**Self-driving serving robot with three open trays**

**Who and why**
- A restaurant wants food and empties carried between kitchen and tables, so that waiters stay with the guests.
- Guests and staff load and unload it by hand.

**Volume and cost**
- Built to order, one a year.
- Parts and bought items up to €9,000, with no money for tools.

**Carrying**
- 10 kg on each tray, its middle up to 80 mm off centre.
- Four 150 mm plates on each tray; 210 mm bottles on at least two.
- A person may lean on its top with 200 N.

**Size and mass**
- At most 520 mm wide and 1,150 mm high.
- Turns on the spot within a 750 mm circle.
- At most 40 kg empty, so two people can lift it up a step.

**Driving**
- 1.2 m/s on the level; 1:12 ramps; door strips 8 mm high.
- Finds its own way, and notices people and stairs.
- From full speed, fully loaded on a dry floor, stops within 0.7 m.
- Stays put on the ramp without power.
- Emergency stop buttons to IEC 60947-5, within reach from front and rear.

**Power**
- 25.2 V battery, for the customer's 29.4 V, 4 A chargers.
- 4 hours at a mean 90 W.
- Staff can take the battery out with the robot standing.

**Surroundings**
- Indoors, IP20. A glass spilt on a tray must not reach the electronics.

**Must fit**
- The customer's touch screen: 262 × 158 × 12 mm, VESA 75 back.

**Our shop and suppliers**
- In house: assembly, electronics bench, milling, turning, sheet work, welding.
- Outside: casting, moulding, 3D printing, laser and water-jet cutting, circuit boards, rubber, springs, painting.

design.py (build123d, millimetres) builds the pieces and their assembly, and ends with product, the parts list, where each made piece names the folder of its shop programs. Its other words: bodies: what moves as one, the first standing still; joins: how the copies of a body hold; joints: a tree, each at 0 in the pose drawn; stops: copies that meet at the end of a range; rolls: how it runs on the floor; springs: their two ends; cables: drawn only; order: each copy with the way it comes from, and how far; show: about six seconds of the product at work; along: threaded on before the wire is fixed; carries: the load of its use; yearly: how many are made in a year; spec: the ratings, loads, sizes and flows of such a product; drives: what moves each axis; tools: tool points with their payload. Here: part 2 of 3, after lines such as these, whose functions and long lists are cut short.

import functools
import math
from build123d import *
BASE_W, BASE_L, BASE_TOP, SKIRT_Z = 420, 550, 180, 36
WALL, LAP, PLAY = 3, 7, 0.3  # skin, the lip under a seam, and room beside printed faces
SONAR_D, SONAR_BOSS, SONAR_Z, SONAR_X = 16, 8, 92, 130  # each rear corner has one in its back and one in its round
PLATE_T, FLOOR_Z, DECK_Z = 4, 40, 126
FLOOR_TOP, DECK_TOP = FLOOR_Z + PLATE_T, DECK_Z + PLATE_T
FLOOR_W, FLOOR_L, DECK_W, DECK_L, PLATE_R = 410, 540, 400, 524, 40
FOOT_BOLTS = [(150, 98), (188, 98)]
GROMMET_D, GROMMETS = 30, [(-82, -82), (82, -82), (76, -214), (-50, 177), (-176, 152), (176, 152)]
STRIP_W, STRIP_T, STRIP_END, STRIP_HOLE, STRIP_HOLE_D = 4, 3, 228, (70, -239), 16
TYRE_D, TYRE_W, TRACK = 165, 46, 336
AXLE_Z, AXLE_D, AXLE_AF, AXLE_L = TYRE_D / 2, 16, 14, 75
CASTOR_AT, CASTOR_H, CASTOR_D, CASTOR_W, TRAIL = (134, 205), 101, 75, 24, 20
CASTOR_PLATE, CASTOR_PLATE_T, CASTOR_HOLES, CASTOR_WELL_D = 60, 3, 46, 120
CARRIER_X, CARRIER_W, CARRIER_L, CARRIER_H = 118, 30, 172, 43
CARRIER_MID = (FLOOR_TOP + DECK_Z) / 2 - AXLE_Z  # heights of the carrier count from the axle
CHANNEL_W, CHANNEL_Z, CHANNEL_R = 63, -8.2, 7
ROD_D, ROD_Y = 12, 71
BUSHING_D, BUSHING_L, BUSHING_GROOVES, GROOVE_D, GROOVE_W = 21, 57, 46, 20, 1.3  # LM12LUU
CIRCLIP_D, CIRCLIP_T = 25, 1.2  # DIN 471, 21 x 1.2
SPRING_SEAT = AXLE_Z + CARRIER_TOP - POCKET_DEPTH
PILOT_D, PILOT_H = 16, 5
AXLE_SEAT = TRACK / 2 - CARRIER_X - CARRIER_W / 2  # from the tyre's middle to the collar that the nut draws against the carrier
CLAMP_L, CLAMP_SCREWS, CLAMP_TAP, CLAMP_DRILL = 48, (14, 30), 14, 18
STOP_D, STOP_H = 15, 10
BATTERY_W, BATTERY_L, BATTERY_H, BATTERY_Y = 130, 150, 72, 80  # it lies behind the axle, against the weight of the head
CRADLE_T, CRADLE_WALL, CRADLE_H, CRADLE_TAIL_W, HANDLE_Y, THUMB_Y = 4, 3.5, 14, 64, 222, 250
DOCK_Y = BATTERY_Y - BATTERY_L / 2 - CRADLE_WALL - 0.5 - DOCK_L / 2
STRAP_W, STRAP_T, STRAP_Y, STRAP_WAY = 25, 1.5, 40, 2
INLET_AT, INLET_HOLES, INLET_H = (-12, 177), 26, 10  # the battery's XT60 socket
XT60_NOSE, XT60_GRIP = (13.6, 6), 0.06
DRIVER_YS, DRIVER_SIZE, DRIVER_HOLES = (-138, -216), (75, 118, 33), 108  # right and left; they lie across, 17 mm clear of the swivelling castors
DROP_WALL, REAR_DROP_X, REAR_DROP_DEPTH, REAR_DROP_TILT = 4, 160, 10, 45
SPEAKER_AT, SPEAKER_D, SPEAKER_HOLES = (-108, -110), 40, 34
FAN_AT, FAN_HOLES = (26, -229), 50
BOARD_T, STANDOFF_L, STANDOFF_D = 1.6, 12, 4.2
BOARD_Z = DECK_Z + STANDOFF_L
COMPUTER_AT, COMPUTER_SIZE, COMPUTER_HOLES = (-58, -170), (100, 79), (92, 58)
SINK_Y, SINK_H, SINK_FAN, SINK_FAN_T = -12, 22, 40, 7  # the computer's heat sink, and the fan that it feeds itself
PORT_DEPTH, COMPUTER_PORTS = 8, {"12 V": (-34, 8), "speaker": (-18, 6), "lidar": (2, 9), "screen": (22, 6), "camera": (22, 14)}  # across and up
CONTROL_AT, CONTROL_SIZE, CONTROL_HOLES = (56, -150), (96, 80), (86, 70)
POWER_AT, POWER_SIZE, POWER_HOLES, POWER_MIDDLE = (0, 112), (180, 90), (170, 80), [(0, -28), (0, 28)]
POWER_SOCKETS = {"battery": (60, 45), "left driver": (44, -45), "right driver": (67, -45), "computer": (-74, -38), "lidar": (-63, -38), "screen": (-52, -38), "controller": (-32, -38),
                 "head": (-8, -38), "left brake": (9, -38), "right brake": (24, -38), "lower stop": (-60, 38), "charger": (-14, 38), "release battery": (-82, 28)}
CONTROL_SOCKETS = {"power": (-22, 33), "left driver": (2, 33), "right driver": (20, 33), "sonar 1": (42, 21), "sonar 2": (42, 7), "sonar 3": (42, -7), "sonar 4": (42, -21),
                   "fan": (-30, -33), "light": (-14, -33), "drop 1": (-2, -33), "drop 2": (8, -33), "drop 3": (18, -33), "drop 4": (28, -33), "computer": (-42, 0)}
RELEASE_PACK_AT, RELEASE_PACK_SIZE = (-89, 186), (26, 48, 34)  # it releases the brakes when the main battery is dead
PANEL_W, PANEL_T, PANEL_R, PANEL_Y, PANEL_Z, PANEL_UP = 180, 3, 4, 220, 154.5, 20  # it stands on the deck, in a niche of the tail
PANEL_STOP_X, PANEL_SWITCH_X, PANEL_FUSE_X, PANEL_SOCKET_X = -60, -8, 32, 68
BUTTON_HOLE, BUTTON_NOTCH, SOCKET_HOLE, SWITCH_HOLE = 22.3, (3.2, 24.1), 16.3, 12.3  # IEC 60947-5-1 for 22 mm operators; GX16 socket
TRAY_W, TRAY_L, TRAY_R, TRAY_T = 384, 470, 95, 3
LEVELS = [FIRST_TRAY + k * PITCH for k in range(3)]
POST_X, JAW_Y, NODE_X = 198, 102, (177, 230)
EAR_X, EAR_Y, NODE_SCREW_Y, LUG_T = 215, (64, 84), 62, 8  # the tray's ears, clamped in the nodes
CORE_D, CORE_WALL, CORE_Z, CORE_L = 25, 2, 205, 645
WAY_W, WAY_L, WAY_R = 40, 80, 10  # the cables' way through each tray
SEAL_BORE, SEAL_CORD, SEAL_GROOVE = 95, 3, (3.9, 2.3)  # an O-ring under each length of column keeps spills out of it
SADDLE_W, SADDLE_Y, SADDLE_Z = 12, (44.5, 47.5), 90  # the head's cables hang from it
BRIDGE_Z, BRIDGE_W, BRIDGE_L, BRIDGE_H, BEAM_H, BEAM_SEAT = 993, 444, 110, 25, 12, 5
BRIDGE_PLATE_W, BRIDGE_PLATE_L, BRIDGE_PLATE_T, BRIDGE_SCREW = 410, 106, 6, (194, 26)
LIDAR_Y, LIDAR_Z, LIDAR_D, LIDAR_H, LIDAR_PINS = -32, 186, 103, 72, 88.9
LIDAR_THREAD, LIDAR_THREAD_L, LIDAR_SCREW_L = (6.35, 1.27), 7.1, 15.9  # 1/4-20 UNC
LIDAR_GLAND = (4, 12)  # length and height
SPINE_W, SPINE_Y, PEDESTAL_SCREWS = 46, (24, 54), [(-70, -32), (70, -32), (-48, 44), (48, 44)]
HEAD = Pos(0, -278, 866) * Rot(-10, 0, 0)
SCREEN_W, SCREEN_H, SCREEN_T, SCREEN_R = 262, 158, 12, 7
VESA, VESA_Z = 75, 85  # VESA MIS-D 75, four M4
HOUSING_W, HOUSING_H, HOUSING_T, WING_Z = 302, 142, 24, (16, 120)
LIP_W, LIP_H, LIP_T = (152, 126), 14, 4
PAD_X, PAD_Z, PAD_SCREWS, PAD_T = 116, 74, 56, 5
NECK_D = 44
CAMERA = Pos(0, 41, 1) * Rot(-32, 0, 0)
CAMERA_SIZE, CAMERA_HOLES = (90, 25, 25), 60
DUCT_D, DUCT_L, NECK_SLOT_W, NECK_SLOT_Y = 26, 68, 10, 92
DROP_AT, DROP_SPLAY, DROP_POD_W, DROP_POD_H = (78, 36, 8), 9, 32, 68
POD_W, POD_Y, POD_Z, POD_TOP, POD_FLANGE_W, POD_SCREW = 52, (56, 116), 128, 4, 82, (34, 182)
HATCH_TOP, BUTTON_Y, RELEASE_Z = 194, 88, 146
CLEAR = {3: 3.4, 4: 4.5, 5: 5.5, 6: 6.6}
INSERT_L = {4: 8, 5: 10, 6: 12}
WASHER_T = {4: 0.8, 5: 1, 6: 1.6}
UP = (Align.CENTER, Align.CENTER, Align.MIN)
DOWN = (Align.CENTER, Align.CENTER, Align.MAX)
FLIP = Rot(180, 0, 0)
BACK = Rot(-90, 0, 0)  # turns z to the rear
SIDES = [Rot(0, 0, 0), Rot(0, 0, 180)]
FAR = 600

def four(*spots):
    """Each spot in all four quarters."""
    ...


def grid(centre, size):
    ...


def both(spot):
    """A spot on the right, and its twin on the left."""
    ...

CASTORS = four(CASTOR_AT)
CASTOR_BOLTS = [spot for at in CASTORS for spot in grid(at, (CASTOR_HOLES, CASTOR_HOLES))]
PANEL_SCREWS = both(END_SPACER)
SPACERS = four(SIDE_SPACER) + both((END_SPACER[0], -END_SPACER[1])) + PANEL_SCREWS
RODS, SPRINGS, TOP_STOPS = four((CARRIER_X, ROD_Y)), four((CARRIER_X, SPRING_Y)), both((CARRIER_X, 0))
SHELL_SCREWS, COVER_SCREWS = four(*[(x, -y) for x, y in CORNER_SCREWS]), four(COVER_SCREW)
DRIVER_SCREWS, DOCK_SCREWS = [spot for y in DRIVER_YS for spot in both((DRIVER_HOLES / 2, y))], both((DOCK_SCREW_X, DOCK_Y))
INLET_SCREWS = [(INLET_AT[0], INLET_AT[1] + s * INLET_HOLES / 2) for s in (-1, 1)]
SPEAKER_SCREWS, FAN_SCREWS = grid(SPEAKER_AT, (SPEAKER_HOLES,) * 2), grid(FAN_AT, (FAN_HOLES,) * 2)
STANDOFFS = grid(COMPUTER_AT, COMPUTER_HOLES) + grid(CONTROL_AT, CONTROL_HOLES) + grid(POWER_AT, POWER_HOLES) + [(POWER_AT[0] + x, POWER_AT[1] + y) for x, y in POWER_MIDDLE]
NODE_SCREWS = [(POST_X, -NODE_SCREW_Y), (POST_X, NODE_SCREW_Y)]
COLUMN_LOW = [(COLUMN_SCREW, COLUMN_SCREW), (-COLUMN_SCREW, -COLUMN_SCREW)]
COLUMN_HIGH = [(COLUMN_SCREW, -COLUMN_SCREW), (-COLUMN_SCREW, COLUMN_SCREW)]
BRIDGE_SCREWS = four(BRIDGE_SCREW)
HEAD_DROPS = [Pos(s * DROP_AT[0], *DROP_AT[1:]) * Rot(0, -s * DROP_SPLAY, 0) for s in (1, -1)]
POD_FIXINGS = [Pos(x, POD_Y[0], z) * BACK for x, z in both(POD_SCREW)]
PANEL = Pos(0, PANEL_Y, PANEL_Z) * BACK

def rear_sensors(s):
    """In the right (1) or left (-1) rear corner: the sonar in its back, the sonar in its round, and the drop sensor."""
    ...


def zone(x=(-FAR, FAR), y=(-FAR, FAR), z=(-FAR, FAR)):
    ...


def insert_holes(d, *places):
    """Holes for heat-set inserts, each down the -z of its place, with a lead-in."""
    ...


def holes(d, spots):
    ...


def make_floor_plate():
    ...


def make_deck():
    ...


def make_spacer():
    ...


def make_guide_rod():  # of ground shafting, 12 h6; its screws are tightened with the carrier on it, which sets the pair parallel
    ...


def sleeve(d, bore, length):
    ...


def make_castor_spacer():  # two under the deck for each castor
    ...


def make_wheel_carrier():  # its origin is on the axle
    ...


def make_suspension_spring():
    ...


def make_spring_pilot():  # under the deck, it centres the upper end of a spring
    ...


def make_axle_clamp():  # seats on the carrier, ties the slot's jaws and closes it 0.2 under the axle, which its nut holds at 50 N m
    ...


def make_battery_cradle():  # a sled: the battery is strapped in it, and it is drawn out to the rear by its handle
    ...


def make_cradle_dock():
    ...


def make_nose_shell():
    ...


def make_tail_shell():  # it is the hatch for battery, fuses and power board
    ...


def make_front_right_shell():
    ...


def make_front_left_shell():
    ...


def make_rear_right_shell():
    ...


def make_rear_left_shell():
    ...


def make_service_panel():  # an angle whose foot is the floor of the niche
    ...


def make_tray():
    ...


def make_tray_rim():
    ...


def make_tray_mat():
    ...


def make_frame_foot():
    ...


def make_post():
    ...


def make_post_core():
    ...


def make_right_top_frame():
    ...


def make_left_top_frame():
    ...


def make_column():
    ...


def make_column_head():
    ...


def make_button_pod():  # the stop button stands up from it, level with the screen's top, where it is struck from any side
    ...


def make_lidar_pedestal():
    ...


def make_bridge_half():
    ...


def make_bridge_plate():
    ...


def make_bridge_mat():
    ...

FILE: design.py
def make_screen_housing():
    side, face = SCREEN_W / 2 + PLAY, Plane(Pos(0, HOUSING_T, 0) * Rot(90, 0, 0))
    vesa, pads = grid((0, VESA_Z), (VESA, VESA)), grid((0, PAD_Z), (2 * PAD_X, PAD_SCREWS))
    camera_back, under_neck = CAMERA * Pos(0, 0, CAMERA_SIZE[2]), VESA_Z - NECK_D / 2 - 2
    with BuildPart() as p:
        with BuildSketch(Plane.YZ.offset(side)):  # the wings
            Rectangle(HOUSING_T, HOUSING_H, align=Align.MIN)
        with BuildSketch(Plane.YZ.offset(HOUSING_W / 2)):
            with Locations((SCREEN_T, WING_Z[0])):
                Rectangle(HOUSING_T - SCREEN_T, WING_Z[1] - WING_Z[0], align=Align.MIN)
        loft()
        mirror(about=Plane.YZ)
        add(zone((-side, side), (SCREEN_T, HOUSING_T), (0, HOUSING_H)))
        with BuildSketch(face.offset(WALL)):  # hollow behind the screen
            with Locations((0, HOUSING_H / 2)):
                RectangleRounded(2 * PAD_X - 16, HOUSING_H - 2 * WALL, 6)
            holes(16, vesa)
        extrude(amount=HOUSING_T, mode=Mode.SUBTRACT)
        with BuildSketch(Plane.XZ.offset(PLAY)):  # the lip
            Polygon((-LIP_W[0] / 2, -LIP_T), (LIP_W[0] / 2, -LIP_T), (LIP_W[1] / 2, LIP_H), (-LIP_W[1] / 2, LIP_H), align=None)
        extrude(amount=LIP_T)
        add(zone((-LIP_W[0] / 2 + WALL, LIP_W[0] / 2 - WALL), (-1, SCREEN_T + WALL), (-LIP_T, -PLAY)))
        add(zone((-LIP_W[0] / 2 + WALL, LIP_W[0] / 2 - WALL), (SCREEN_T, SCREEN_T + WALL), (-1, 1)))
        with Locations(Pos(0, HOUSING_T, VESA_Z) * BACK):  # socket for the neck
            Cylinder(NECK_D / 2 + WALL + 1, 10, align=UP)
            Cylinder(NECK_D / 2 + 1, 20, align=UP, mode=Mode.SUBTRACT)
            Cylinder(NECK_D / 2 - WALL, 20, mode=Mode.SUBTRACT)
        with BuildSketch(Plane(CAMERA).offset(8)):  # pod for the depth camera
            RectangleRounded(CAMERA_SIZE[0] + 7, CAMERA_SIZE[1] + 7, 8)
        extrude(amount=CAMERA_SIZE[2] - 8 + PAD_T)
        add(zone((-CAMERA_SIZE[0] / 2 + 5, CAMERA_SIZE[0] / 2 - 5), (HOUSING_T - 1, 42), (17, 30)))
        with Locations(camera_back):  # its duct, a web, and the strip that covers the neck's slot
            Cylinder(DUCT_D / 2, DUCT_L, align=UP)
        with BuildSketch(Plane.YZ):
            Polygon((HOUSING_T - 1, 29), (58, 29), (78, under_neck), (HOUSING_T - 1, under_neck), align=None)
        extrude(amount=WALL / 2, both=True)
        add(zone((-NECK_SLOT_W / 2 - WALL, NECK_SLOT_W / 2 + WALL), (HOUSING_T + 2, 76), (under_neck - 2, under_neck + 4)))
        with Locations(Pos(0, HOUSING_T, VESA_Z) * BACK):
            Cylinder(NECK_D / 2 + 1, 2 * NECK_SLOT_Y, align=UP, mode=Mode.SUBTRACT)
        with Locations(camera_back):
            Cylinder(DUCT_D / 2 - WALL, DUCT_L, align=UP, mode=Mode.SUBTRACT)
        with BuildSketch(Plane(CAMERA).offset(CAMERA_SIZE[2])):
            RectangleRounded(CAMERA_SIZE[0] + 1, CAMERA_SIZE[1] + 1, 5)
        extrude(amount=-2 * CAMERA_SIZE[2], mode=Mode.SUBTRACT)
        with BuildSketch(Plane(CAMERA).offset(CAMERA_SIZE[2])):
            with GridLocations(CAMERA_HOLES, 0, 2, 1):
                Circle(CLEAR[4] / 2)
        extrude(amount=PAD_T, mode=Mode.SUBTRACT)
        for place in HEAD_DROPS:  # pods for the drop sensors, open to the hollow behind the screen
            with BuildSketch(Plane(place)):
                Circle(DROP_POD_W / 2)
                Rectangle(DROP_POD_W, DROP_POD_W, align=(Align.CENTER, Align.MAX))
                split(bisect_by=Plane.XZ.offset(DROP_AT[1] - HOUSING_T + 1), keep=Keep.BOTTOM)
            extrude(amount=DROP_POD_H)
            with BuildSketch(Plane(place).offset(DROP_WALL)):
                Circle(DROP_POD_W / 2 - WALL)
                Rectangle(DROP_POD_W - 2 * WALL, DROP_AT[1] - SCREEN_T, align=(Align.CENTER, Align.MAX))
            extrude(amount=DROP_POD_H - DROP_WALL - WALL, mode=Mode.SUBTRACT)
            with Locations(place):
                Cylinder(SONAR_D / 2 + PLAY, DROP_WALL, align=UP, mode=Mode.SUBTRACT)
        with Locations(*[Pos(x, HOUSING_T, z) * BACK for x, z in vesa]):
            CounterBoreHole(CLEAR[4] / 2, 5, HOUSING_T - SCREEN_T - PAD_T, depth=HOUSING_T - SCREEN_T)
        insert_holes(4, *[Pos(x, HOUSING_T, z) * BACK for x, z in pads])
    return p.part


def circuit_board(size, spacing, more=()):
    with BuildPart() as p:
        with BuildSketch():
            RectangleRounded(*size, 3)
            holes(3.2, [*grid((0, 0), spacing), *more])
        extrude(amount=BOARD_T)
    return p.part


def make_power_board():
    return circuit_board(POWER_SIZE, POWER_HOLES, POWER_MIDDLE)


def make_controller_board():
    return circuit_board(CONTROL_SIZE, CONTROL_HOLES)


# ---- Bought: the hub motor, about its own z, with the axle toward -z ----

HUB_D, HUB_BORE, GAP_D, STACK = 128, 112, 105, (-12, 13)
TEETH, MAGNETS = 27, 30
YOKE_D, STATOR_BORE, WEB = 119, 70, (4, 7)  # the steel ring behind the magnets; the stator's bore, and the web that carries it
BRAKE_BORE, BRAKE_D, POLE_D, ARMATURE_Z, POLE_Z = 44, 69, 73, -19, -16
ENCODER_H, ENCODER_GAP = 7.5, 0.5
LEAD_HOLE_D, LEAD_HOLE_Z = 7, -6  # the leads leave the axle's bore between the bearings
HUB_BEARING, HUB_BEARINGS_Z = (17, 35, 10), (-21, 8)  # 6003-2RS


def turned(*profile):
    with BuildPart() as p:
        with BuildSketch(Plane.XZ):
            Polygon(*profile, align=None)
        revolve(axis=Axis.Z)
    return p.part


def make_tyre():
    with BuildPart() as p:
        add(sleeve(TYRE_D, HUB_D, TYRE_W).moved(Pos(0, 0, -TYRE_W / 2)))
        fillet([e for e in p.edges().filter_by(GeomType.CIRCLE) if e.radius > HUB_D / 2 + 1], 12)
        with Locations((0, 0, -7), (0, 0, 5)):
            add(sleeve(TYRE_D + 2, TYRE_D - 4, 2), mode=Mode.SUBTRACT)
    return p.part


def make_hub_rotor():
    with BuildPart() as p:
        add(turned((0, 23), (HUB_D / 2, 23), (HUB_D / 2, -20), (HUB_BORE / 2, -20), (HUB_BORE / 2, 19), (21.5, 19), (21.5, 8), (17.5, 8), (17.5, 18), (14, 18), (14, 19.5), (0, 19.5)))
        with BuildSketch(Plane.XY.offset(23)):
            with PolarLocations(38, 6):
                SlotOverall(34, 16)
        extrude(amount=-1.5, mode=Mode.SUBTRACT)
        add(make_rotor_yoke().moved(Pos(0, 0, STACK[0])), mode=Mode.SUBTRACT)
    return p.part


def make_rotor_yoke():  # cast into the hub, it carries the flux from magnet to magnet
    return sleeve(YOKE_D, HUB_BORE, STACK[1] - STACK[0])


def make_magnet_ring():
    with BuildPart() as p:
        with BuildSketch(Plane.XY.offset(STACK[0])):
            Circle(HUB_BORE / 2)
            Circle(GAP_D / 2 + 0.5, mode=Mode.SUBTRACT)
            with PolarLocations(GAP_D / 2, MAGNETS):
                Rectangle(5, 1, mode=Mode.SUBTRACT)
        extrude(amount=STACK[1] - STACK[0])
    return p.part


def make_hub_cover():
    with BuildPart() as p:
        add(turned((9.5, -23), (HUB_D / 2, -23), (HUB_D / 2, -20), (HUB_BORE / 2, -20), (HUB_BORE / 2, -18), (53, -18), (53, -20), (21.5, -20), (21.5, -11), (17.5, -11), (17.5, -21), (14, -21), (14, -21.5), (9.5, -21.5)))
        with Locations((0, 0, -23)):
            with PolarLocations(60, 6):
                Cylinder(3, 1.2, align=DOWN)
    return p.part


def make_hub_axle():
    with BuildPart() as p:
        add(turned((4, -AXLE_L), (AXLE_D / 2, -AXLE_L), (AXLE_D / 2, -AXLE_SEAT), (11, -AXLE_SEAT), (11, -26), (8.5, -26), (8.5, -11), (10.5, -11), (10.5, 8), (8.5, 8), (8.5, 18), (0, 18), (0, -4), (4, -4)))
        with Locations((0, 0, -AXLE_L)):
            with GridLocations(0, AXLE_AF + 4, 1, 2):
                Box(AXLE_D, 4, AXLE_L - AXLE_SEAT, align=UP, mode=Mode.SUBTRACT)
        with Locations(Pos(0, 0, LEAD_HOLE_Z) * BACK):
            Cylinder(LEAD_HOLE_D / 2, AXLE_D, align=UP, mode=Mode.SUBTRACT)
    return p.part


def make_hub_stator():
    with BuildPart() as p:
        with BuildSketch(Plane.XY.offset(STACK[0])):
            Circle(GAP_D / 2)
            Circle(GAP_D / 2 - 2, mode=Mode.SUBTRACT)
            with PolarLocations(GAP_D / 2, TEETH, start_angle=180 / TEETH):
                Rectangle(6, 2, mode=Mode.SUBTRACT)
            with PolarLocations(44, TEETH):
                Rectangle(15, 4)
            Circle(38)
            Circle(STATOR_BORE / 2, mode=Mode.SUBTRACT)
        extrude(amount=STACK[1] - STACK[0])
        with BuildSketch(Plane.XY.offset(WEB[0])):
            Circle(STATOR_BORE / 2 + 1)
            Circle(10.5, mode=Mode.SUBTRACT)
            with PolarLocations(24, 5):
                Circle(6, mode=Mode.SUBTRACT)
        extrude(amount=WEB[1] - WEB[0])
    return p.part


def make_hub_winding():
    with BuildPart() as p:
        with Locations((0, 0, sum(STACK) / 2)):
            with PolarLocations(44.2, TEETH):
                Box(11, 8.4, STACK[1] - STACK[0] + 6)
                Box(12, 4, STACK[1] - STACK[0], mode=Mode.SUBTRACT)
        add(sleeve(81, 75, 2).moved(Pos(0, 0, STACK[0] - 4)))
    return p.part


def make_hall_board():
    with BuildPart() as p:
        with BuildSketch(Plane.XY.offset(STACK[0] - 3)):
            Circle(51)
            Circle(41, mode=Mode.SUBTRACT)
            Polygon((0, 0), (60, -45), (60, 45), align=None, mode=Mode.INTERSECT)
        extrude(amount=-BOARD_T)
    return p.part


def make_brake_magnet():  # 375 N of springs give 6 N m at the lining's 46 mm; its 48 ohm coil and the springs are left out
    rim, back = STACK[0] - 0.5 - POLE_Z, WEB[0] - POLE_Z
    return turned((BRAKE_BORE / 2, 0), (POLE_D / 2, 0), (POLE_D / 2, rim), (BRAKE_D / 2, rim), (BRAKE_D / 2, back), (BRAKE_BORE / 2, back))


def make_brake_armature():
    boss = POLE_Z - ARMATURE_Z
    return turned((BRAKE_BORE / 2, 0), (52, 0), (52, 2), (POLE_D / 2, 2), (POLE_D / 2, boss), (BRAKE_BORE / 2, boss))


def make_brake_lining():
    return sleeve(104, 80, 0.8)


def make_encoder_disc():
    return sleeve(58, 43, 1)


def make_encoder_head():
    with BuildPart() as p:
        with Locations((28.5, 0, WEB[1])):
            Box(7, 12, ENCODER_H, align=UP)
    return p.part


def make_bearing_inner_ring():  # balls, cage and seals are left out
    return sleeve(23, HUB_BEARING[0], HUB_BEARING[2])


def make_bearing_outer_ring():
    return sleeve(HUB_BEARING[1], 23.2, HUB_BEARING[2])


# ---- Bought: the rest ----


def make_linear_bearing():  # its balls and seals are left out, so the bore is drawn clear of the rod
    with BuildPart() as p:
        Cylinder(BUSHING_D / 2 - 0.005, BUSHING_L)
        Hole(ROD_D / 2 + 0.025)
        chamfer(p.edges().filter_by(GeomType.CIRCLE), 0.5)
        with Locations((0, 0, -BUSHING_GROOVES / 2), (0, 0, BUSHING_GROOVES / 2 - GROOVE_W)):
            add(sleeve(CIRCLIP_D, GROOVE_D, GROOVE_W), mode=Mode.SUBTRACT)
    return p.part


def make_circlip():
    with BuildPart() as p:
        with BuildSketch():
            Circle(CIRCLIP_D / 2)
            Circle(GROOVE_D / 2, mode=Mode.SUBTRACT)
            Rectangle(CIRCLIP_D, 2, align=(Align.MIN, Align.CENTER), mode=Mode.SUBTRACT)
        extrude(amount=CIRCLIP_T / 2, both=True)
    return p.part


def make_bump_stop():
    return turned((0, -STOP_H), (STOP_D / 2, -STOP_H), (STOP_D / 2, 0), (2, 0), (2, 6), (0, 6))


def make_castor_plate():
    with BuildPart() as p:
        with BuildSketch():
            RectangleRounded(CASTOR_PLATE, CASTOR_PLATE, 6)
            holes(CLEAR[5], grid((0, 0), (CASTOR_HOLES, CASTOR_HOLES)))
        extrude(amount=-CASTOR_PLATE_T)
        Cylinder(20, 7, align=DOWN)
        Cylinder(5, 14, align=DOWN)
        with Locations((0, 0, -13.1)):
            Cylinder(12, 2.5, align=DOWN)
    return p.part


def make_castor_fork():
    hub = (TRAIL, CASTOR_D / 2 - CASTOR_H)
    with BuildPart() as p:
        with BuildSketch(Plane.YZ):
            Polygon((-15, -10), (17, -10), (hub[0] + 9, hub[1]), (hub[0] - 7, hub[1] - 5), (-15, -22), align=None)
            with Locations(hub):
                Circle(9.5)
        extrude(amount=CASTOR_W / 2 + 3.5, both=True)
        add(zone((-CASTOR_W / 2 - 1, CASTOR_W / 2 + 1), z=(-FAR, -13)), mode=Mode.SUBTRACT)
        with Locations((0, 0, -7.1)):
            Cylinder(21, 5.9, align=DOWN)
        Hole(5.1, 14)
        with Locations((0, *hub)):
            Cylinder(4, CASTOR_W + 12, rotation=(0, 90, 0))
    return p.part


def make_castor_wheel():
    with BuildPart() as p:
        Cylinder(CASTOR_D / 2, CASTOR_W)
        fillet(p.edges().filter_by(GeomType.CIRCLE), 6)
        Cylinder(8, CASTOR_W + 1.6)
        Hole(4.05)
    return p.part


def block(w, l, h, r=3):
    with BuildPart() as p:
        with BuildSketch():
            RectangleRounded(w, l, r)
        extrude(amount=h)
    return p.part


def make_battery():
    with BuildPart() as p:
        add(block(BATTERY_W, BATTERY_L, BATTERY_H, 5))
        fillet(p.edges().group_by(Axis.Z)[-1], 4)
    return p.part


def make_battery_strap():
    height = CRADLE_T - STRAP_WAY + BATTERY_H
    with BuildPart() as p:
        with BuildSketch(Plane.XZ):
            with Locations((0, height / 2)):
                RectangleRounded(BATTERY_W + 2 * STRAP_T, height + 2 * STRAP_T, 2 + STRAP_T)
                RectangleRounded(BATTERY_W, height, 2, mode=Mode.SUBTRACT)
        extrude(amount=STRAP_W / 2, both=True)
    return p.part


def make_release_battery():
    return block(*RELEASE_PACK_SIZE)


def make_motor_driver():
    w, l, h = DRIVER_SIZE
    with BuildPart() as p:
        add(block(w, l, 3))
        add(block(w, l - 22, h))
        with Locations((0, -14, h)):
            with GridLocations(8, 0, 8, 1):
                Box(4, 56, 8, mode=Mode.SUBTRACT)
        with GridLocations(0, DRIVER_HOLES, 1, 2):
            Hole(CLEAR[4] / 2)
    return p.part


def make_battery_socket():  # its mouth is toward -x
    with BuildPart() as p:
        add(block(8, INLET_HOLES + 8, 3, 2))
        add(block(16, 18, INLET_H, 1))
        with Locations((-8, 0, INLET_H / 2)):
            Box(14, *XT60_NOSE, mode=Mode.SUBTRACT)
        with GridLocations(0, INLET_HOLES, 1, 2):
            Hole(CLEAR[3] / 2)
    return p.part


def make_battery_plug():  # on the battery's own leads
    with BuildPart() as p:
        Box(14, XT60_NOSE[0] + XT60_GRIP, XT60_NOSE[1] + XT60_GRIP)
        Box(16, 15.6, 8, align=(Align.MAX, Align.CENTER, Align.CENTER))
    return p.part


def make_thumb_screw():  # DIN 464
    return turned((0, -10), (2, -10), (2.5, -9.5), (2.5, 0), (5, 0), (5, 7.5), (10, 7.5), (10, 11.5), (0, 11.5))


def make_speaker():
    with BuildPart() as p:
        add(block(SPEAKER_HOLES + 10, SPEAKER_HOLES + 10, 3, 5))
        add(turned((0, 0), (SPEAKER_D / 2, 0), (SPEAKER_D / 2, 5), (13, 13), (13, 22), (0, 22)))
        Cone(SPEAKER_D / 2 - 2, 7, 7, align=UP, mode=Mode.SUBTRACT)
        with GridLocations(SPEAKER_HOLES, SPEAKER_HOLES, 2, 2):
            Hole(CLEAR[3] / 2)
    return p.part


def make_fan():
    with BuildPart() as p:
        with BuildSketch():
            RectangleRounded(FAN_HOLES + 10, FAN_HOLES + 10, 5)
            holes(FAN_HOLES + 6, [(0, 0)])
            holes(CLEAR[4], grid((0, 0), (FAN_HOLES, FAN_HOLES)))
        extrude(amount=15)
        Cylinder(13, 14, align=UP)
        with PolarLocations(20, 4):
            Box(18, 3, 2, align=UP)
        with Locations((0, 0, 8)):
            with PolarLocations(19, 7):
                Box(15, 12, 1, rotation=(35, 0, 0))
    return p.part


def make_computer():
    with BuildPart() as p:
        add(circuit_board(COMPUTER_SIZE, COMPUTER_HOLES))
        with Locations((0, SINK_Y, BOARD_T)):
            Box(70, 45, SINK_H, align=UP)
        with Locations((0, SINK_Y, 14)):
            with GridLocations(6, 0, 11, 1):
                Box(3, 46, 12, align=UP, mode=Mode.SUBTRACT)
        with Locations((0, SINK_Y, BOARD_T + SINK_H)):  # the fan blows down between the fins
            add(block(SINK_FAN, SINK_FAN, SINK_FAN_T))
            Cylinder(SINK_FAN / 2 - 1, SINK_FAN_T, align=UP, mode=Mode.SUBTRACT)
            Cylinder(8, SINK_FAN_T - 1, align=UP)
        with Locations((0, SINK_Y, BOARD_T + SINK_H + SINK_FAN_T / 2)):
            with PolarLocations(12.5, 7):
                Box(11, 6, 0.8, rotation=(35, 0, 0))
        with Locations((0, COMPUTER_SIZE[1] / 2 - 9, BOARD_T)):
            Box(80, 18, 17, align=UP)
        for name, (x, z) in COMPUTER_PORTS.items():
            with Locations((x, COMPUTER_SIZE[1] / 2, z)):
                Box({"12 V": 6, "lidar": 12}.get(name, 13), 2 * PORT_DEPTH, 9 if name == "lidar" else 6, mode=Mode.SUBTRACT)
    return p.part


def make_lidar():
    r = LIDAR_D / 2
    with BuildPart() as p:
        add(turned((0, 0), (r, 0), (r, 19), (r - 1.5, 19), (r - 2.5, 57), (r - 1, 57), (r - 1, LIDAR_H - 4), (r - 5, LIDAR_H), (0, LIDAR_H)))
        with Locations(Pos(0, r - 2, LIDAR_GLAND[1]) * BACK):  # its two leads are fast in this gland
            Cylinder(6.5, LIDAR_GLAND[0] + 2, align=UP)
        Cylinder(LIDAR_THREAD[0] / 2, LIDAR_THREAD_L, align=UP, mode=Mode.SUBTRACT)
        with GridLocations(LIDAR_PINS, 0, 2, 1):
            Cylinder(2, 5, align=UP, mode=Mode.SUBTRACT)
    return p.part


def make_screen():
    with BuildPart() as p:
        with BuildSketch(Plane.XZ):
            with Locations((0, SCREEN_H / 2)):
                RectangleRounded(SCREEN_W, SCREEN_H, SCREEN_R)
        extrude(amount=-SCREEN_T)
        chamfer(p.edges().group_by(Axis.Y)[0], 1)
        with BuildSketch(Plane.XZ):  # the display and the face camera
            with Locations((0, SCREEN_H / 2)):
                RectangleRounded(SCREEN_W - 18, SCREEN_H - 22, 2)
            with Locations((0, SCREEN_H - 6)):
                Circle(2)
        extrude(amount=-0.3, mode=Mode.SUBTRACT)
        with Locations(*[Pos(x, SCREEN_T, z) * BACK for x, z in grid((0, VESA_Z), (VESA, VESA))]):
            Hole(2, 7)
    return p.part


def make_depth_camera():
    with BuildPart() as p:
        add(block(*CAMERA_SIZE, 12))
        with GridLocations(20, 0, 4, 1):
            Cylinder(4, 1, align=UP, mode=Mode.SUBTRACT)
        with Locations((0, 0, CAMERA_SIZE[2])):
            with GridLocations(CAMERA_HOLES, 0, 2, 1):
                Hole(2, 7)
        with BuildSketch(Plane.XY.offset(CAMERA_SIZE[2])):  # USB-C socket
            SlotOverall(8.4, 2.6)
        extrude(amount=-6.5, mode=Mode.SUBTRACT)
    return p.part


def make_light_strip():  # a side-bending strip
    with BuildPart() as p:
        with BuildSketch():
            RectangleRounded(FLOOR_W - 1, FLOOR_L - 1, PLATE_R)
            RectangleRounded(FLOOR_W - 1 - 2 * STRIP_W, FLOOR_L - 1 - 2 * STRIP_W, PLATE_R - STRIP_W, mode=Mode.SUBTRACT)
            split(bisect_by=Plane.XZ.offset(-STRIP_END))
        extrude(amount=-STRIP_T)
    return p.part


def make_sonar():
    return turned((0, 2), (9.5, 2), (11, 0), (SONAR_D / 2, 0), (SONAR_D / 2, -15), (6, -18), (0, -18))


def make_drop_sensor():
    return turned((0, 1), (6, 1), (6, 2), (9.5, 2), (11, 0), (SONAR_D / 2, 0), (SONAR_D / 2, -15), (6, -18), (0, -18))


def make_stop_button():
    with BuildPart() as p:
        add(turned((0, 26), (12, 25), (20, 21), (20, 15), (9, 13), (9, 6), (14, 6), (14.5, 0), (11, 0), (11, -16), (10, -16), (10, -44), (0, -44)))
        Box(BUTTON_NOTCH[0] - 0.4, 12.6, 2, align=(Align.CENTER, Align.MAX, Align.MAX))
    return p.part


def make_release_button():
    return turned((0, 4), (6, 4), (6, 2), (9, 2), (9.5, 0), (8, 0), (8, -12), (7, -12), (7, -24), (0, -24))


def make_main_switch():
    with BuildPart() as p:
        Box(34, 20, 24, align=DOWN)
        Cylinder(6, 11, align=UP)
        with Locations(Pos(0, 0, 8) * Rot(0, 10, 0)):
            Cone(2, 2.5, 18, align=UP)
    return p.part


def make_fuse_holder():
    return turned((0, 12), (7.5, 12), (8, 3), (9.5, 3), (9.5, 0), (8, 0), (8, -12), (7, -12), (7, -40), (0, -40))


def make_charging_socket():
    return turned((0, -2), (6, -2), (6, 6), (7.5, 6), (7.5, 2), (9.5, 2), (9.5, 0), (8, 0), (8, -12), (6, -12), (6, -20), (0, -20))


def make_grommet():
    r = GROMMET_D / 2
    return turned((r - 3, -3), (r - 0.5, -3), (r + 0.8, -0.5), (r + 0.8, 0), (r, 0), (r, PLATE_T), (r + 2, PLATE_T), (r + 2, PLATE_T + 2), (r - 3, PLATE_T + 2))


def make_floor_grommet():
    r = STRIP_HOLE_D / 2
    return turned((r - 2.5, -1.2), (r - 0.2, -1.2), (r + 0.8, -0.4), (r + 0.8, 0), (r, 0), (r, PLATE_T), (r + 1.5, PLATE_T), (r + 1.5, PLATE_T + 1.5), (r - 2.5, PLATE_T + 1.5))


def make_edge_guard():  # lines the cable way of a tray
    with BuildPart() as p:
        for z, height, lip in ((0, 1, 2), (-TRAY_T, TRAY_T, 0), (-TRAY_T - 1, 1, 0.8)):
            with BuildSketch(Plane.XY.offset(z)):
                RectangleRounded(WAY_W + 2 * lip, WAY_L + 2 * lip, WAY_R + lip)
                RectangleRounded(WAY_W - 2, WAY_L - 2, WAY_R - 1, mode=Mode.SUBTRACT)
            extrude(amount=height)
    return p.part


def make_column_seal():
    with BuildPart() as p:
        Torus((SEAL_BORE + SEAL_CORD) / 2, SEAL_CORD / 2)
    return p.part


def make_cable_tie():  # round the saddle and the leads of the head
    with BuildPart() as p:
        with BuildSketch():
            loop = Polygon((-SADDLE_W / 2, SADDLE_Y[1]), (-16.5, 32), (-15, 28.5), (16, 29), (17, 35), (SADDLE_W / 2, SADDLE_Y[1]), align=None)
            offset(amount=1.2)
            add(loop, mode=Mode.SUBTRACT)
        extrude(amount=1.8, both=True)
    return p.part


def nut(d, across, height):
    with BuildPart() as p:
        with BuildSketch():
            RegularPolygon(across / 2, 6, major_radius=False, rotation=30)
            Circle(d / 2, mode=Mode.SUBTRACT)
        extrude(amount=height)
    return p.part


def button_screw(d, length):
    r, h = {3: (2.85, 1.65), 4: (3.8, 2.2), 5: (4.75, 2.75), 6: (5.25, 3.3), LIDAR_THREAD[0]: (5.55, 3.35)}[d]
    with BuildPart() as p:
        add(turned((0, -length), (0.4 * d, -length), (d / 2, 0.1 * d - length), (d / 2, 0), (r, 0), (r, 0.15 * h), (0.9 * r, 0.4 * h), (0.42 * r, h), (0, h)))
        with BuildSketch(Plane.XY.offset(h)):
            RegularPolygon(0.3 * d, 6, major_radius=False)
        extrude(amount=-0.6 * h, mode=Mode.SUBTRACT)
    return p.part


def cap_screw(d, length):
    r = {4: 3.5, 5: 4.25}[d]
    with BuildPart() as p:
        add(turned((0, -length), (0.4 * d, -length), (d / 2, 0.1 * d - length), (d / 2, 0), (r, 0), (r, 0.9 * d), (0.9 * r, d), (0, d)))
        with BuildSketch(Plane.XY.offset(d)):
            RegularPolygon(0.4 * d, 6, major_radius=False)
        extrude(amount=-0.55 * d, mode=Mode.SUBTRACT)
    return p.part


def insert(d):
    with BuildPart() as p:
        Cylinder((d + 1) / 2, INSERT_L[d], align=DOWN)
        Hole(d / 2)
    return p.part


# ---- Where the copies stand ----


def at(spots, z, turn=Rot(0, 0, 0)):
    return [Pos(x, y, z) * turn for x, y in spots]


HUBS = [side * Pos(TRACK / 2, 0, AXLE_Z) * Rot(0, 90, 0) for side in SIDES]
CARRIERS = at(both((CARRIER_X, 0)), AXLE_Z)
BUSHINGS, PILOTS = at(RODS, AXLE_Z + CARRIER_MID), at(SPRINGS, DECK_Z, FLIP)
CIRCLIPS = [place * Pos(0, 0, s * (BUSHING_GROOVES / 2 - GROOVE_W + CIRCLIP_T / 2)) for place in BUSHINGS for s in (1, -1)]
RISERS = at([(x + s * CASTOR_HOLES / 2, y) for x, y in CASTORS for s in (-1, 1)], CASTOR_H)
DRIVERS = [Pos(0, y, FLOOR_TOP) * Rot(0, 0, turn) for y, turn in zip(DRIVER_YS, (-90, 90))]
CLAMP_BOLTS = [c * Pos(x, y, CHANNEL_Z - PLATE_T) * FLIP for c in CARRIERS for x, y in grid((0, 0), CLAMP_SCREWS)]
NODES = [side * Pos(x, y, z) * FLIP for z in LEVELS for side in SIDES for x, y in NODE_SCREWS]
FOOT_FIXINGS = [side * Pos(x, s * y, DECK_TOP) * FLIP for side in SIDES for x, y in FOOT_BOLTS for s in (-1, 1)]
COLUMN_TOPS = [Pos(x, y, z) for z, spots in zip([level - TRAY_T for level in LEVELS] + [BRIDGE_Z], [COLUMN_LOW, COLUMN_HIGH] * 2) for x, y in spots]
PAD_FIXINGS = [HEAD * Pos(x, HOUSING_T, z) * BACK for x, z in grid((0, PAD_Z), (2 * PAD_X, PAD_SCREWS))]
VESA_FIXINGS = [HEAD * Pos(x, SCREEN_T + PAD_T, z) * BACK for x, z in grid((0, VESA_Z), (VESA, VESA))]
CAMERA_FIXINGS = [HEAD * CAMERA * Pos(s * CAMERA_HOLES / 2, 0, CAMERA_SIZE[2] + PAD_T) for s in (-1, 1)]
SONARS = rear_sensors(-1)[:2] + rear_sensors(1)[:2]
DROPS = [HEAD * place * FLIP for place in HEAD_DROPS] + [rear_sensors(s)[2] for s in (-1, 1)]
UPPER_BUTTON, RELEASE = Pos(0, BUTTON_Y, BRIDGE_Z), Pos(0, POD_Y[1], LEVELS[2] + RELEASE_Z) * BACK
POD_INSERTS = [Pos(0, 0, LEVELS[2]) * place for place in POD_FIXINGS]
UNDER_LIDAR = Pos(0, LIDAR_Y, LIDAR_Z - LUG_T) * FLIP
BRIDGE_TOP = BRIDGE_Z + BEAM_H + BRIDGE_PLATE_T
# Where a head bears on nylon it has a washer, and is tightened to 1.5 N m (M5) or 0.8 N m (M4)
NODE_SEATS, COLUMN_SEATS = ([place * Pos(0, 0, TRAY_T + LUG_T) for place in places] for places in (NODES, COLUMN_TOPS[:6]))
BEAM_SEATS, PEDESTAL_SEATS = at(COLUMN_HIGH, BRIDGE_Z + BEAM_SEAT), at(PEDESTAL_SCREWS, DECK_TOP + PAD_T)
HEAD_SEATS = VESA_FIXINGS + CAMERA_FIXINGS + [pad * Pos(0, 0, PAD_T) for pad in PAD_FIXINGS]
DOCK_SEATS, COVER_SEATS, POD_SEATS = at(DOCK_SCREWS, FLOOR_TOP + PAD_T), at(COVER_SCREWS, BASE_TOP), [place * Pos(0, 0, PAD_T) for place in POD_INSERTS]
PILOT_SEATS = [place * Pos(0, 0, PILOT_H) for place in PILOTS]
OVER_4, OVER_5 = Pos(0, 0, WASHER_T[4]), Pos(0, 0, WASHER_T[5])

if __name__ == "__main__":
    spacer, riser, carrier, clamp, rod = make_spacer(), make_castor_spacer(), make_wheel_carrier(), make_axle_clamp(), make_guide_rod()
    bushing, circlip, spring, pilot, bump = make_linear_bearing(), make_circlip(), make_suspension_spring(), make_spring_pilot(), make_bump_stop()
    yoke, brake, armature, lining, seal = make_rotor_yoke(), make_brake_magnet(), make_brake_armature(), make_brake_lining(), make_column_seal()
    tyre, rotor, magnets, cover, axle, stator, winding = make_tyre(), make_hub_rotor(), make_magnet_ring(), make_hub_cover(), make_hub_axle(), make_hub_stator(), make_hub_winding()
    hall, disc, reader, inner, outer = make_hall_board(), make_encoder_disc(), make_encoder_head(), make_bearing_inner_ring(), make_bearing_outer_ring()
    castor_plate, fork, castor_wheel = make_castor_plate(), make_castor_fork(), make_castor_wheel()
    strap, driver, drop, sonar, button, grommet = make_battery_strap(), make_motor_driver(), make_drop_sensor(), make_sonar(), make_stop_button(), make_grommet()
    foot, post, core, tube, half = make_frame_foot(), make_post(), make_post_core(), make_column(), make_bridge_half()
    tray, rim, mat, guard = make_tray(), make_tray_rim(), make_tray_mat(), make_edge_guard()
    m6, m5, m5_long, m4, m4_long, m3 = button_screw(6, 16), cap_screw(5, 20), button_screw(5, 25), button_screw(4, 10), button_screw(4, 20), button_screw(3, 8)
    m4_short, m4_head, washer_4, washer_5 = button_screw(4, 8), button_screw(4, 12), sleeve(9, 4.3, WASHER_T[4]), sleeve(10, 5.3, WASHER_T[5])
    clamp_screw, castor_screw, m6_long, standoff = cap_screw(5, 16), button_screw(5, 12), button_screw(6, 20), sleeve(STANDOFF_D, 3, STANDOFF_L)
    insert_4, insert_5, insert_6, nut_22, nut_16, axle_nut = insert(4), insert(5), insert(6), nut(22, 26, 4), nut(16, 19, 3), nut(AXLE_D, 24, 8)
    assembly = Compound(children=[
        Pos(0, 0, FLOOR_Z) * make_floor_plate(),  # Floor plate-1
        Pos(0, 0, DECK_Z) * make_deck(),  # Deck-1
        *[place * spacer for place in at(SPACERS, FLOOR_TOP)],  # Spacer
        *[place * rod for place in at(RODS, FLOOR_TOP)],  # Guide rod
        *[place * m6 for place in at(SPACERS + RODS, FLOOR_Z, FLIP) + at(SPACERS[:-2] + RODS, DECK_TOP)],  # Chassis screw with thread lock
        *[place * carrier for place in CARRIERS],  # Wheel carrier
        *[place * Pos(0, 0, CHANNEL_Z - PLATE_T) * clamp for place in CARRIERS],  # Axle clamp
        *[place * clamp_screw for place in CLAMP_BOLTS],  # Clamp screw with thread lock
        *[place * bushing for place in BUSHINGS],  # Linear bearing
        *[place * circlip for place in CIRCLIPS],  # Circlip
        *[place * spring for place in at(SPRINGS, SPRING_SEAT)],  # Suspension spring
        *[place * pilot for place in PILOTS],  # Spring pilot

        *[place * washer_4 for place in PILOT_SEATS],  # Pilot washer
        *[place * OVER_4 * m4 for place in PILOT_SEATS],  # Pilot screw with thread lock
        *[place * bump for place in at(TOP_STOPS, DECK_Z) + at(SPRINGS, FLOOR_TOP, FLIP)],  # Bump stop
        *[place * tyre for place in HUBS],  # Tyre
        *[place * rotor for place in HUBS],  # Hub rotor
        *[place * Pos(0, 0, STACK[0]) * yoke for place in HUBS],  # Rotor yoke
        *[place * magnets for place in HUBS],  # Magnet ring
        *[place * cover for place in HUBS],  # Hub cover
        *[place * axle for place in HUBS],  # Hub axle
        *[place * Pos(0, 0, -AXLE_SEAT - CARRIER_W) * FLIP * axle_nut for place in HUBS],  # Axle lock nut
        *[place * stator for place in HUBS],  # Hub stator
        *[place * winding for place in HUBS],  # Hub winding
        *[place * hall for place in HUBS],  # Hall board
        *[place * Pos(0, 0, POLE_Z) * brake for place in HUBS],  # Brake magnet
        *[place * Pos(0, 0, ARMATURE_Z) * armature for place in HUBS],  # Brake armature
        *[place * Pos(0, 0, -20) * lining for place in HUBS],  # Brake lining
        *[place * Pos(0, 0, WEB[1] + ENCODER_H + ENCODER_GAP) * disc for place in HUBS],  # Encoder disc
        *[place * reader for place in HUBS],  # Encoder head
        *[place * Pos(0, 0, z) * inner for place in HUBS for z in HUB_BEARINGS_Z],  # Hub bearing inner ring
        *[place * Pos(0, 0, z) * outer for place in HUBS for z in HUB_BEARINGS_Z],  # Hub bearing outer ring
        *[place * castor_plate for place in at(CASTORS, CASTOR_H)],  # Castor plate
        *[place * fork for place in at(CASTORS, CASTOR_H)],  # Castor fork
        *[place * Pos(0, TRAIL, 0) * Rot(0, 90, 0) * castor_wheel for place in at(CASTORS, CASTOR_D / 2)],  # Castor wheel
        *[place * riser for place in RISERS],  # Castor spacer
        *[place * castor_screw for place in at(CASTOR_BOLTS, CASTOR_H - CASTOR_PLATE_T, FLIP) + at(CASTOR_BOLTS, DECK_TOP)],  # Castor screw with thread lock
        Pos(0, DOCK_Y, FLOOR_TOP) * make_cradle_dock(),  # Cradle dock-1
        *[place * washer_4 for place in DOCK_SEATS],  # Dock washer
        *[place * OVER_4 * m4 for place in DOCK_SEATS],  # Dock screw with thread lock
        Pos(0, BATTERY_Y, FLOOR_TOP) * make_battery_cradle(),  # Battery cradle-1
        Pos(0, THUMB_Y, FLOOR_TOP + CRADLE_T) * make_thumb_screw(),  # Thumb screw-1
        Pos(0, BATTERY_Y, FLOOR_TOP + CRADLE_T) * make_battery(),  # Battery-1
        *[Pos(0, BATTERY_Y + s * STRAP_Y, FLOOR_TOP + STRAP_WAY) * strap for s in (-1, 1)],  # Battery strap
        Pos(*INLET_AT, DECK_TOP) * make_battery_socket(),  # Battery socket-1
        Pos(INLET_AT[0] - 8, INLET_AT[1], DECK_TOP + INLET_H / 2) * make_battery_plug(),  # Battery plug-1
        *[place * m3 for place in at(INLET_SCREWS, DECK_TOP + 3)],  # Socket screw
        *[place * driver for place in DRIVERS],  # Motor driver
        *[place * m4_short for place in at(DRIVER_SCREWS, FLOOR_TOP + 3)],  # Driver screw with thread lock
        *[place * drop for place in DROPS],  # Drop sensor
        *[place * Pos(0, 0, -DROP_WALL) * FLIP * nut_16 for place in DROPS],  # Drop sensor nut
        Pos(*SPEAKER_AT, FLOOR_TOP) * make_speaker(),  # Speaker-1
        *[place * m3 for place in at(SPEAKER_SCREWS, FLOOR_TOP + 3)],  # Floor screw
        Pos(0, 0, FLOOR_Z) * make_light_strip(),  # LED light strip-1
        *[place * standoff for place in at(STANDOFFS, DECK_Z)],  # Standoff
        *[place * grommet for place in at(GROMMETS, DECK_Z)],  # Grommet
        Pos(*STRIP_HOLE, FLOOR_Z) * make_floor_grommet(),  # Floor grommet-1
        Pos(*COMPUTER_AT, BOARD_Z) * make_computer(),  # Computer-1
        Pos(*CONTROL_AT, BOARD_Z) * make_controller_board(),  # Controller board-1
        Pos(*POWER_AT, BOARD_Z) * make_power_board(),  # Power board-1
        Pos(*RELEASE_PACK_AT, DECK_TOP) * make_release_battery(),  # Brake release battery-1
        *[place * m3 for place in at(STANDOFFS, BOARD_Z + BOARD_T)],  # Board screw
        Pos(*FAN_AT, DECK_TOP) * make_fan(),  # Fan-1
        *[place * m4_long for place in at(FAN_SCREWS, DECK_TOP + 15)],  # Fan screw with thread lock
        make_lidar_pedestal(),  # Lidar pedestal-1
        Pos(0, LIDAR_Y, LIDAR_Z) * make_lidar(),  # Lidar-1
        UNDER_LIDAR * sleeve(18, 7, WASHER_T[6]),  # Lidar washer-1
        UNDER_LIDAR * Pos(0, 0, WASHER_T[6]) * button_screw(LIDAR_THREAD[0], LIDAR_SCREW_L),  # Lidar screw with thread lock-1
        *[place * washer_4 for place in PEDESTAL_SEATS],  # Pedestal washer
        *[place * OVER_4 * m4 for place in PEDESTAL_SEATS],  # Pedestal screw with thread lock
        make_nose_shell(),  # Nose shell-1
        make_tail_shell(),  # Tail shell-1
        make_front_right_shell(),  # Front right shell-1
        make_rear_right_shell(),  # Rear right shell-1
        make_rear_left_shell(),  # Rear left shell-1
        make_front_left_shell(),  # Front left shell-1
        *[place * insert_4 for place in at(SHELL_SCREWS, FLOOR_TOP, FLIP)],  # Shell insert
        *[place * m4 for place in at(SHELL_SCREWS, FLOOR_Z, FLIP)],  # Shell screw with thread lock
        *[place * insert_4 for place in at(COVER_SCREWS, BASE_TOP - WALL)],  # Cover insert
        *[place * washer_4 for place in COVER_SEATS],  # Cover washer
        *[place * OVER_4 * m4 for place in COVER_SEATS],  # Cover screw
        *[place * sonar for place in SONARS],  # Sonar
        *[place * Pos(0, 0, -SONAR_BOSS) * FLIP * nut_16 for place in SONARS],  # Sonar nut
        PANEL * make_service_panel(),  # Service panel-1
        *[place * m6_long for place in at(PANEL_SCREWS, DECK_TOP + PANEL_T)],  # Panel screw with thread lock
        *[place * button for place in (PANEL * Pos(PANEL_STOP_X, 0, 0), UPPER_BUTTON)],  # Emergency stop button
        RELEASE * make_release_button(),  # Brake release button-1
        PANEL * Pos(PANEL_SWITCH_X, 0, -PANEL_T) * make_main_switch(),  # Main switch-1
        PANEL * Pos(PANEL_SWITCH_X, 0, 0) * nut(12, 14, 2.5),  # Panel nut M12-1
        PANEL * Pos(PANEL_FUSE_X, 0, 0) * make_fuse_holder(),  # Fuse holder-1
        PANEL * Pos(PANEL_SOCKET_X, 0, 0) * make_charging_socket(),  # Charging socket-1
        *[place * FLIP * nut_22 for place in (PANEL * Pos(PANEL_STOP_X, 0, -PANEL_T), UPPER_BUTTON * Pos(0, 0, -POD_TOP))],  # Panel nut M22
        *[place * Pos(0, 0, -PANEL_T) * FLIP * nut_16 for place in (PANEL * Pos(PANEL_FUSE_X, 0, 0), PANEL * Pos(PANEL_SOCKET_X, 0, 0), RELEASE)],  # Panel nut M16
        *[side * foot for side in SIDES],  # Frame foot
        *[place * insert_6 for place in FOOT_FIXINGS],  # Foot insert
        *[place * Pos(0, 0, PLATE_T) * m6 for place in FOOT_FIXINGS],  # Foot screw with thread lock
        *[side * Pos(POST_X, 0, CORE_Z) * core for side in SIDES],  # Post core
        *[side * Pos(0, 0, z) * post for z in LEVELS[:2] for side in SIDES],  # Post
        Pos(0, 0, LEVELS[2]) * make_right_top_frame(),  # Right top frame-1
        Pos(0, 0, LEVELS[2]) * make_left_top_frame(),  # Left top frame-1
        *[place * insert_5 for place in NODES],  # Node insert
        *[place * washer_5 for place in NODE_SEATS],  # Node washer
        *[place * OVER_5 * m5 for place in NODE_SEATS],  # Node screw with thread lock
        *[Pos(0, 0, z) * tray for z in LEVELS],  # Tray
        *[Pos(0, 0, z) * guard for z in LEVELS],  # Edge guard
        *[side * Pos(0, 0, z) * rim for z in LEVELS for side in SIDES],  # Tray rim
        *[side * Pos(0, 0, z) * mat for z in LEVELS for side in SIDES],  # Tray mat
        *[Pos(0, 0, z) * Rot(0, 0, 90 * k) * tube for k, z in enumerate(LEVELS[:2])],  # Column
        Pos(0, 0, LEVELS[2]) * make_column_head(),  # Column head-1
        *[Pos(0, 0, z + SEAL_GROOVE[1] / 2) * seal for z in LEVELS],  # Column seal
        Pos(0, 0, LEVELS[2]) * make_button_pod(),  # Button pod-1
        *[place * insert_4 for place in POD_INSERTS],  # Pod insert
        *[place * washer_4 for place in POD_SEATS],  # Pod washer
        *[place * OVER_4 * m4_head for place in POD_SEATS],  # Pod screw with thread lock
        Pos(0, 0, LEVELS[2] + SADDLE_Z) * make_cable_tie(),  # Cable tie-1
        *[place * insert_5 for place in COLUMN_TOPS],  # Column insert
        *[place * washer_5 for place in COLUMN_SEATS],  # Column washer
        *[place * OVER_5 * m5 for place in COLUMN_SEATS],  # Column screw with thread lock
        *[side * Pos(0, 0, BRIDGE_Z) * half for side in SIDES],  # Bridge half
        *[place * washer_5 for place in BEAM_SEATS],  # Beam washer
        *[place * OVER_5 * clamp_screw for place in BEAM_SEATS],  # Beam screw with thread lock
        Pos(0, 0, BRIDGE_Z + BEAM_H) * make_bridge_plate(),  # Bridge plate-1
        Pos(0, 0, BRIDGE_TOP) * make_bridge_mat(),  # Bridge mat-1
        *[place * insert_5 for place in at(four(BRIDGE_SCREW), BRIDGE_Z)],  # Bridge insert
        *[place * m5_long for place in at(BRIDGE_SCREWS, BRIDGE_TOP)],  # Bridge screw with thread lock
        HEAD * make_screen_housing(),  # Screen housing-1
        HEAD * make_screen(),  # Screen-1
        HEAD * CAMERA * make_depth_camera(),  # Depth camera-1
        *[place * insert_4 for place in PAD_FIXINGS],  # Housing insert
        *[place * washer_4 for place in HEAD_SEATS],  # Head washer
        *[place * OVER_4 * m4_head for place in HEAD_SEATS],  # Head screw with thread lock
    ])


# ---- Wiring ----


def lead(d, colour, *corners):
    """A cable through its corners, each rounded to more than three diameters."""
    points, radius = [Vector(c) for c in corners], 3.3 * d
    ways = [(b - a).normalized() for a, b in zip(points, points[1:])]
    marks = [(points[0], ways[0])]
    for corner, before, after in zip(points[1:], ways, ways[1:]):
        back = radius * math.tan(math.radians(before.get_angle(after)) / 2)
        back = max(back, 1.5 * d)
        if (corner - before * back - marks[-1][0]).dot(before) > 2:
            marks.append((corner - before * back, before))
        marks.append((corner + after * back, after))
    if (points[-1] - marks[-1][0]).dot(ways[-1]) < 2:
        marks.pop()
    marks.append((points[-1], ways[-1]))
    return {"d": d, "finish": f"{colour} plastic", "through": [["chassis", [round(v, 2) for v in spot], [round(v, 3) for v in way]] for spot, way in marks]}


def motor_lead(s, carrier, *to_driver):
    """Out of the axle and forward; the free span to the first spot on its way to the driver takes up the wheel's travel."""
    end, cable = TRACK / 2 - AXLE_L, lead(6, "black", *to_driver)
    return {**cable, "through": [[carrier, [s * end, 0, AXLE_Z], [-s, 0, 0]], [carrier, [s * (end - 20), -20, AXLE_Z], [0, -1, 0]], *cable["through"]]}


def onto_driver(s, x, y, z):
    """From z down to a socket of the right (1) or left (-1) driver, x and y from its middle."""
    return [(s * x, DRIVER_YS[s < 0] + y, height) for height in (z, DRIVER_TOP)]


def pair(colours, *corners):
    """The two wires of a button or the fan, side by side."""
    return [lead(1.6, colour, *[(x + dx, y, z) for x, y, z in corners]) for colour, dx in zip(colours, (-1, 1))]


def socket(board_at, sockets, name, z):
    """From a socket on a board straight up to z."""
    x, y = board_at[0] + sockets[name][0], board_at[1] + sockets[name][1]
    return [(x, y, BOARD_Z + BOARD_T), (x, y, z)]


power = functools.partial(socket, POWER_AT, POWER_SOCKETS)
control = functools.partial(socket, CONTROL_AT, CONTROL_SOCKETS)


def port(name):
    """From a socket of the computer, straight for the length of its plug."""
    x, y, z = COMPUTER_AT[0] + COMPUTER_PORTS[name][0], COMPUTER_AT[1] + COMPUTER_SIZE[1] / 2, BOARD_Z + COMPUTER_PORTS[name][1]
    return [(x, y - PORT_DEPTH, z), (x, y + 38, z)]


def down(grommet, dx, dy, z0, z1):
    x, y = GROMMETS[grommet]
    return [(x + dx, y + dy, z0), (x + dx, y + dy, z1)]


def head(x, y, z):
    return tuple((HEAD * Pos(x, y, z)).position)


def behind(place, *depths):
    """Spots on the axis of a sensor or button."""
    return [tuple((place * Pos(0, 0, -depth)).position) for depth in depths]


def up_to_neck(x, y, z, neck_z):
    """Into the spine at height z, up the column and onto the line of the neck."""
    a, b = Vector(head(x, 0, neck_z)), Vector(head(x, 1, neck_z))
    return [(x, y, z), tuple(a + (b - a) * ((y - a.Y) / (b - a).Y))]


def rear_lead(name, s, k):
    """From the controller along one side of the deck and down beside the castor to sensor k of that corner."""
    x, z, high = s * (103 + 3 * k), 141 + 4 * k, 160 + 3 * k
    start = control(name, high) + ([(70, -102, high), (x, -102, high), (x, -60, z)] if s < 0 else [(x + 8, -140, high), (x, -96, z)])
    end, approach = behind(rear_sensors(s)[k], 18, 30)
    low = 117 if k == 0 else 112
    rise = [(approach[0], approach[1], low)] if k == 0 else []
    return lead(2.5, "yellow", *start, (x, 138, z), *down(4 if s < 0 else 5, s * (4 * k - 2), 4 * k - 4, z, low), (s * (174 + 4 * k), 238 if k == 0 else 212, low), *rise, approach, end)


def front_drop_lead(k):
    """From the controller past the lidar's pedestal, up the column, along the neck and behind the screen to the right (0) or left (1) drop sensor."""
    s, x, high, neck_z = 1 - 2 * k, 10.3 - 2.8 * k, 151 + 3 * k, VESA_Z - 6 - 3 * k
    behind_screen = [head(x, SCREEN_T + 4.5, neck_z), head(s * (DROP_AT[0] - 8), SCREEN_T + 4.5, DROP_POD_H - 4)]
    return lead(2.5, "yellow", *control(f"drop {k + 1}", 166 + 8 * k), (58, -96, high + 2), (58, 59, high), (x, 59, high - 2), *up_to_neck(x, 30.5, 141, neck_z), *behind_screen, *behind(DROPS[k], 38, 18))


PLUG_Z, INLET_Z, PACK_Y = BOARD_Z + 6, DECK_TOP + INLET_H / 2, BATTERY_Y + BATTERY_L / 2
POWER_FRONT, POWER_REAR = POWER_AT[1] - POWER_SIZE[1] / 2, POWER_AT[1] + POWER_SIZE[1] / 2
DRIVER_TOP, DRIVER_END = FLOOR_TOP + DRIVER_SIZE[2], DRIVER_SIZE[1] / 2 - 11
CHARGER_X, CHARGER_Y = (POWER_AT[k] + POWER_SOCKETS["charger"][k] for k in (0, 1))
CAMERA_BEND = (VESA_Z - 3 - CAMERA.position.Z) / Plane(CAMERA).z_dir.Z  # along its axis, to the middle of the neck
LIDAR_END = (LIDAR_Y + LIDAR_D / 2 + LIDAR_GLAND[0], LIDAR_Z + LIDAR_GLAND[1])
STRIP_X, STRIP_Y, STRIP_Z = STRIP_HOLE[0], STRIP_HOLE[1] + 2, FLOOR_Z - 2.6
SUPPLY_X, LEFT_X, RIGHT_X, RELEASE_X = (POWER_AT[0] + POWER_SOCKETS[name][0] for name in ("battery", "left driver", "right driver", "release battery"))
POLE, SWITCH_SIDE = 3.6, PANEL_SWITCH_X + 17  # half the pitch of an XT60; the main switch's terminals
PLUS_Y, MINUS_Y = INLET_AT[1] - POLE, INLET_AT[1] + POLE
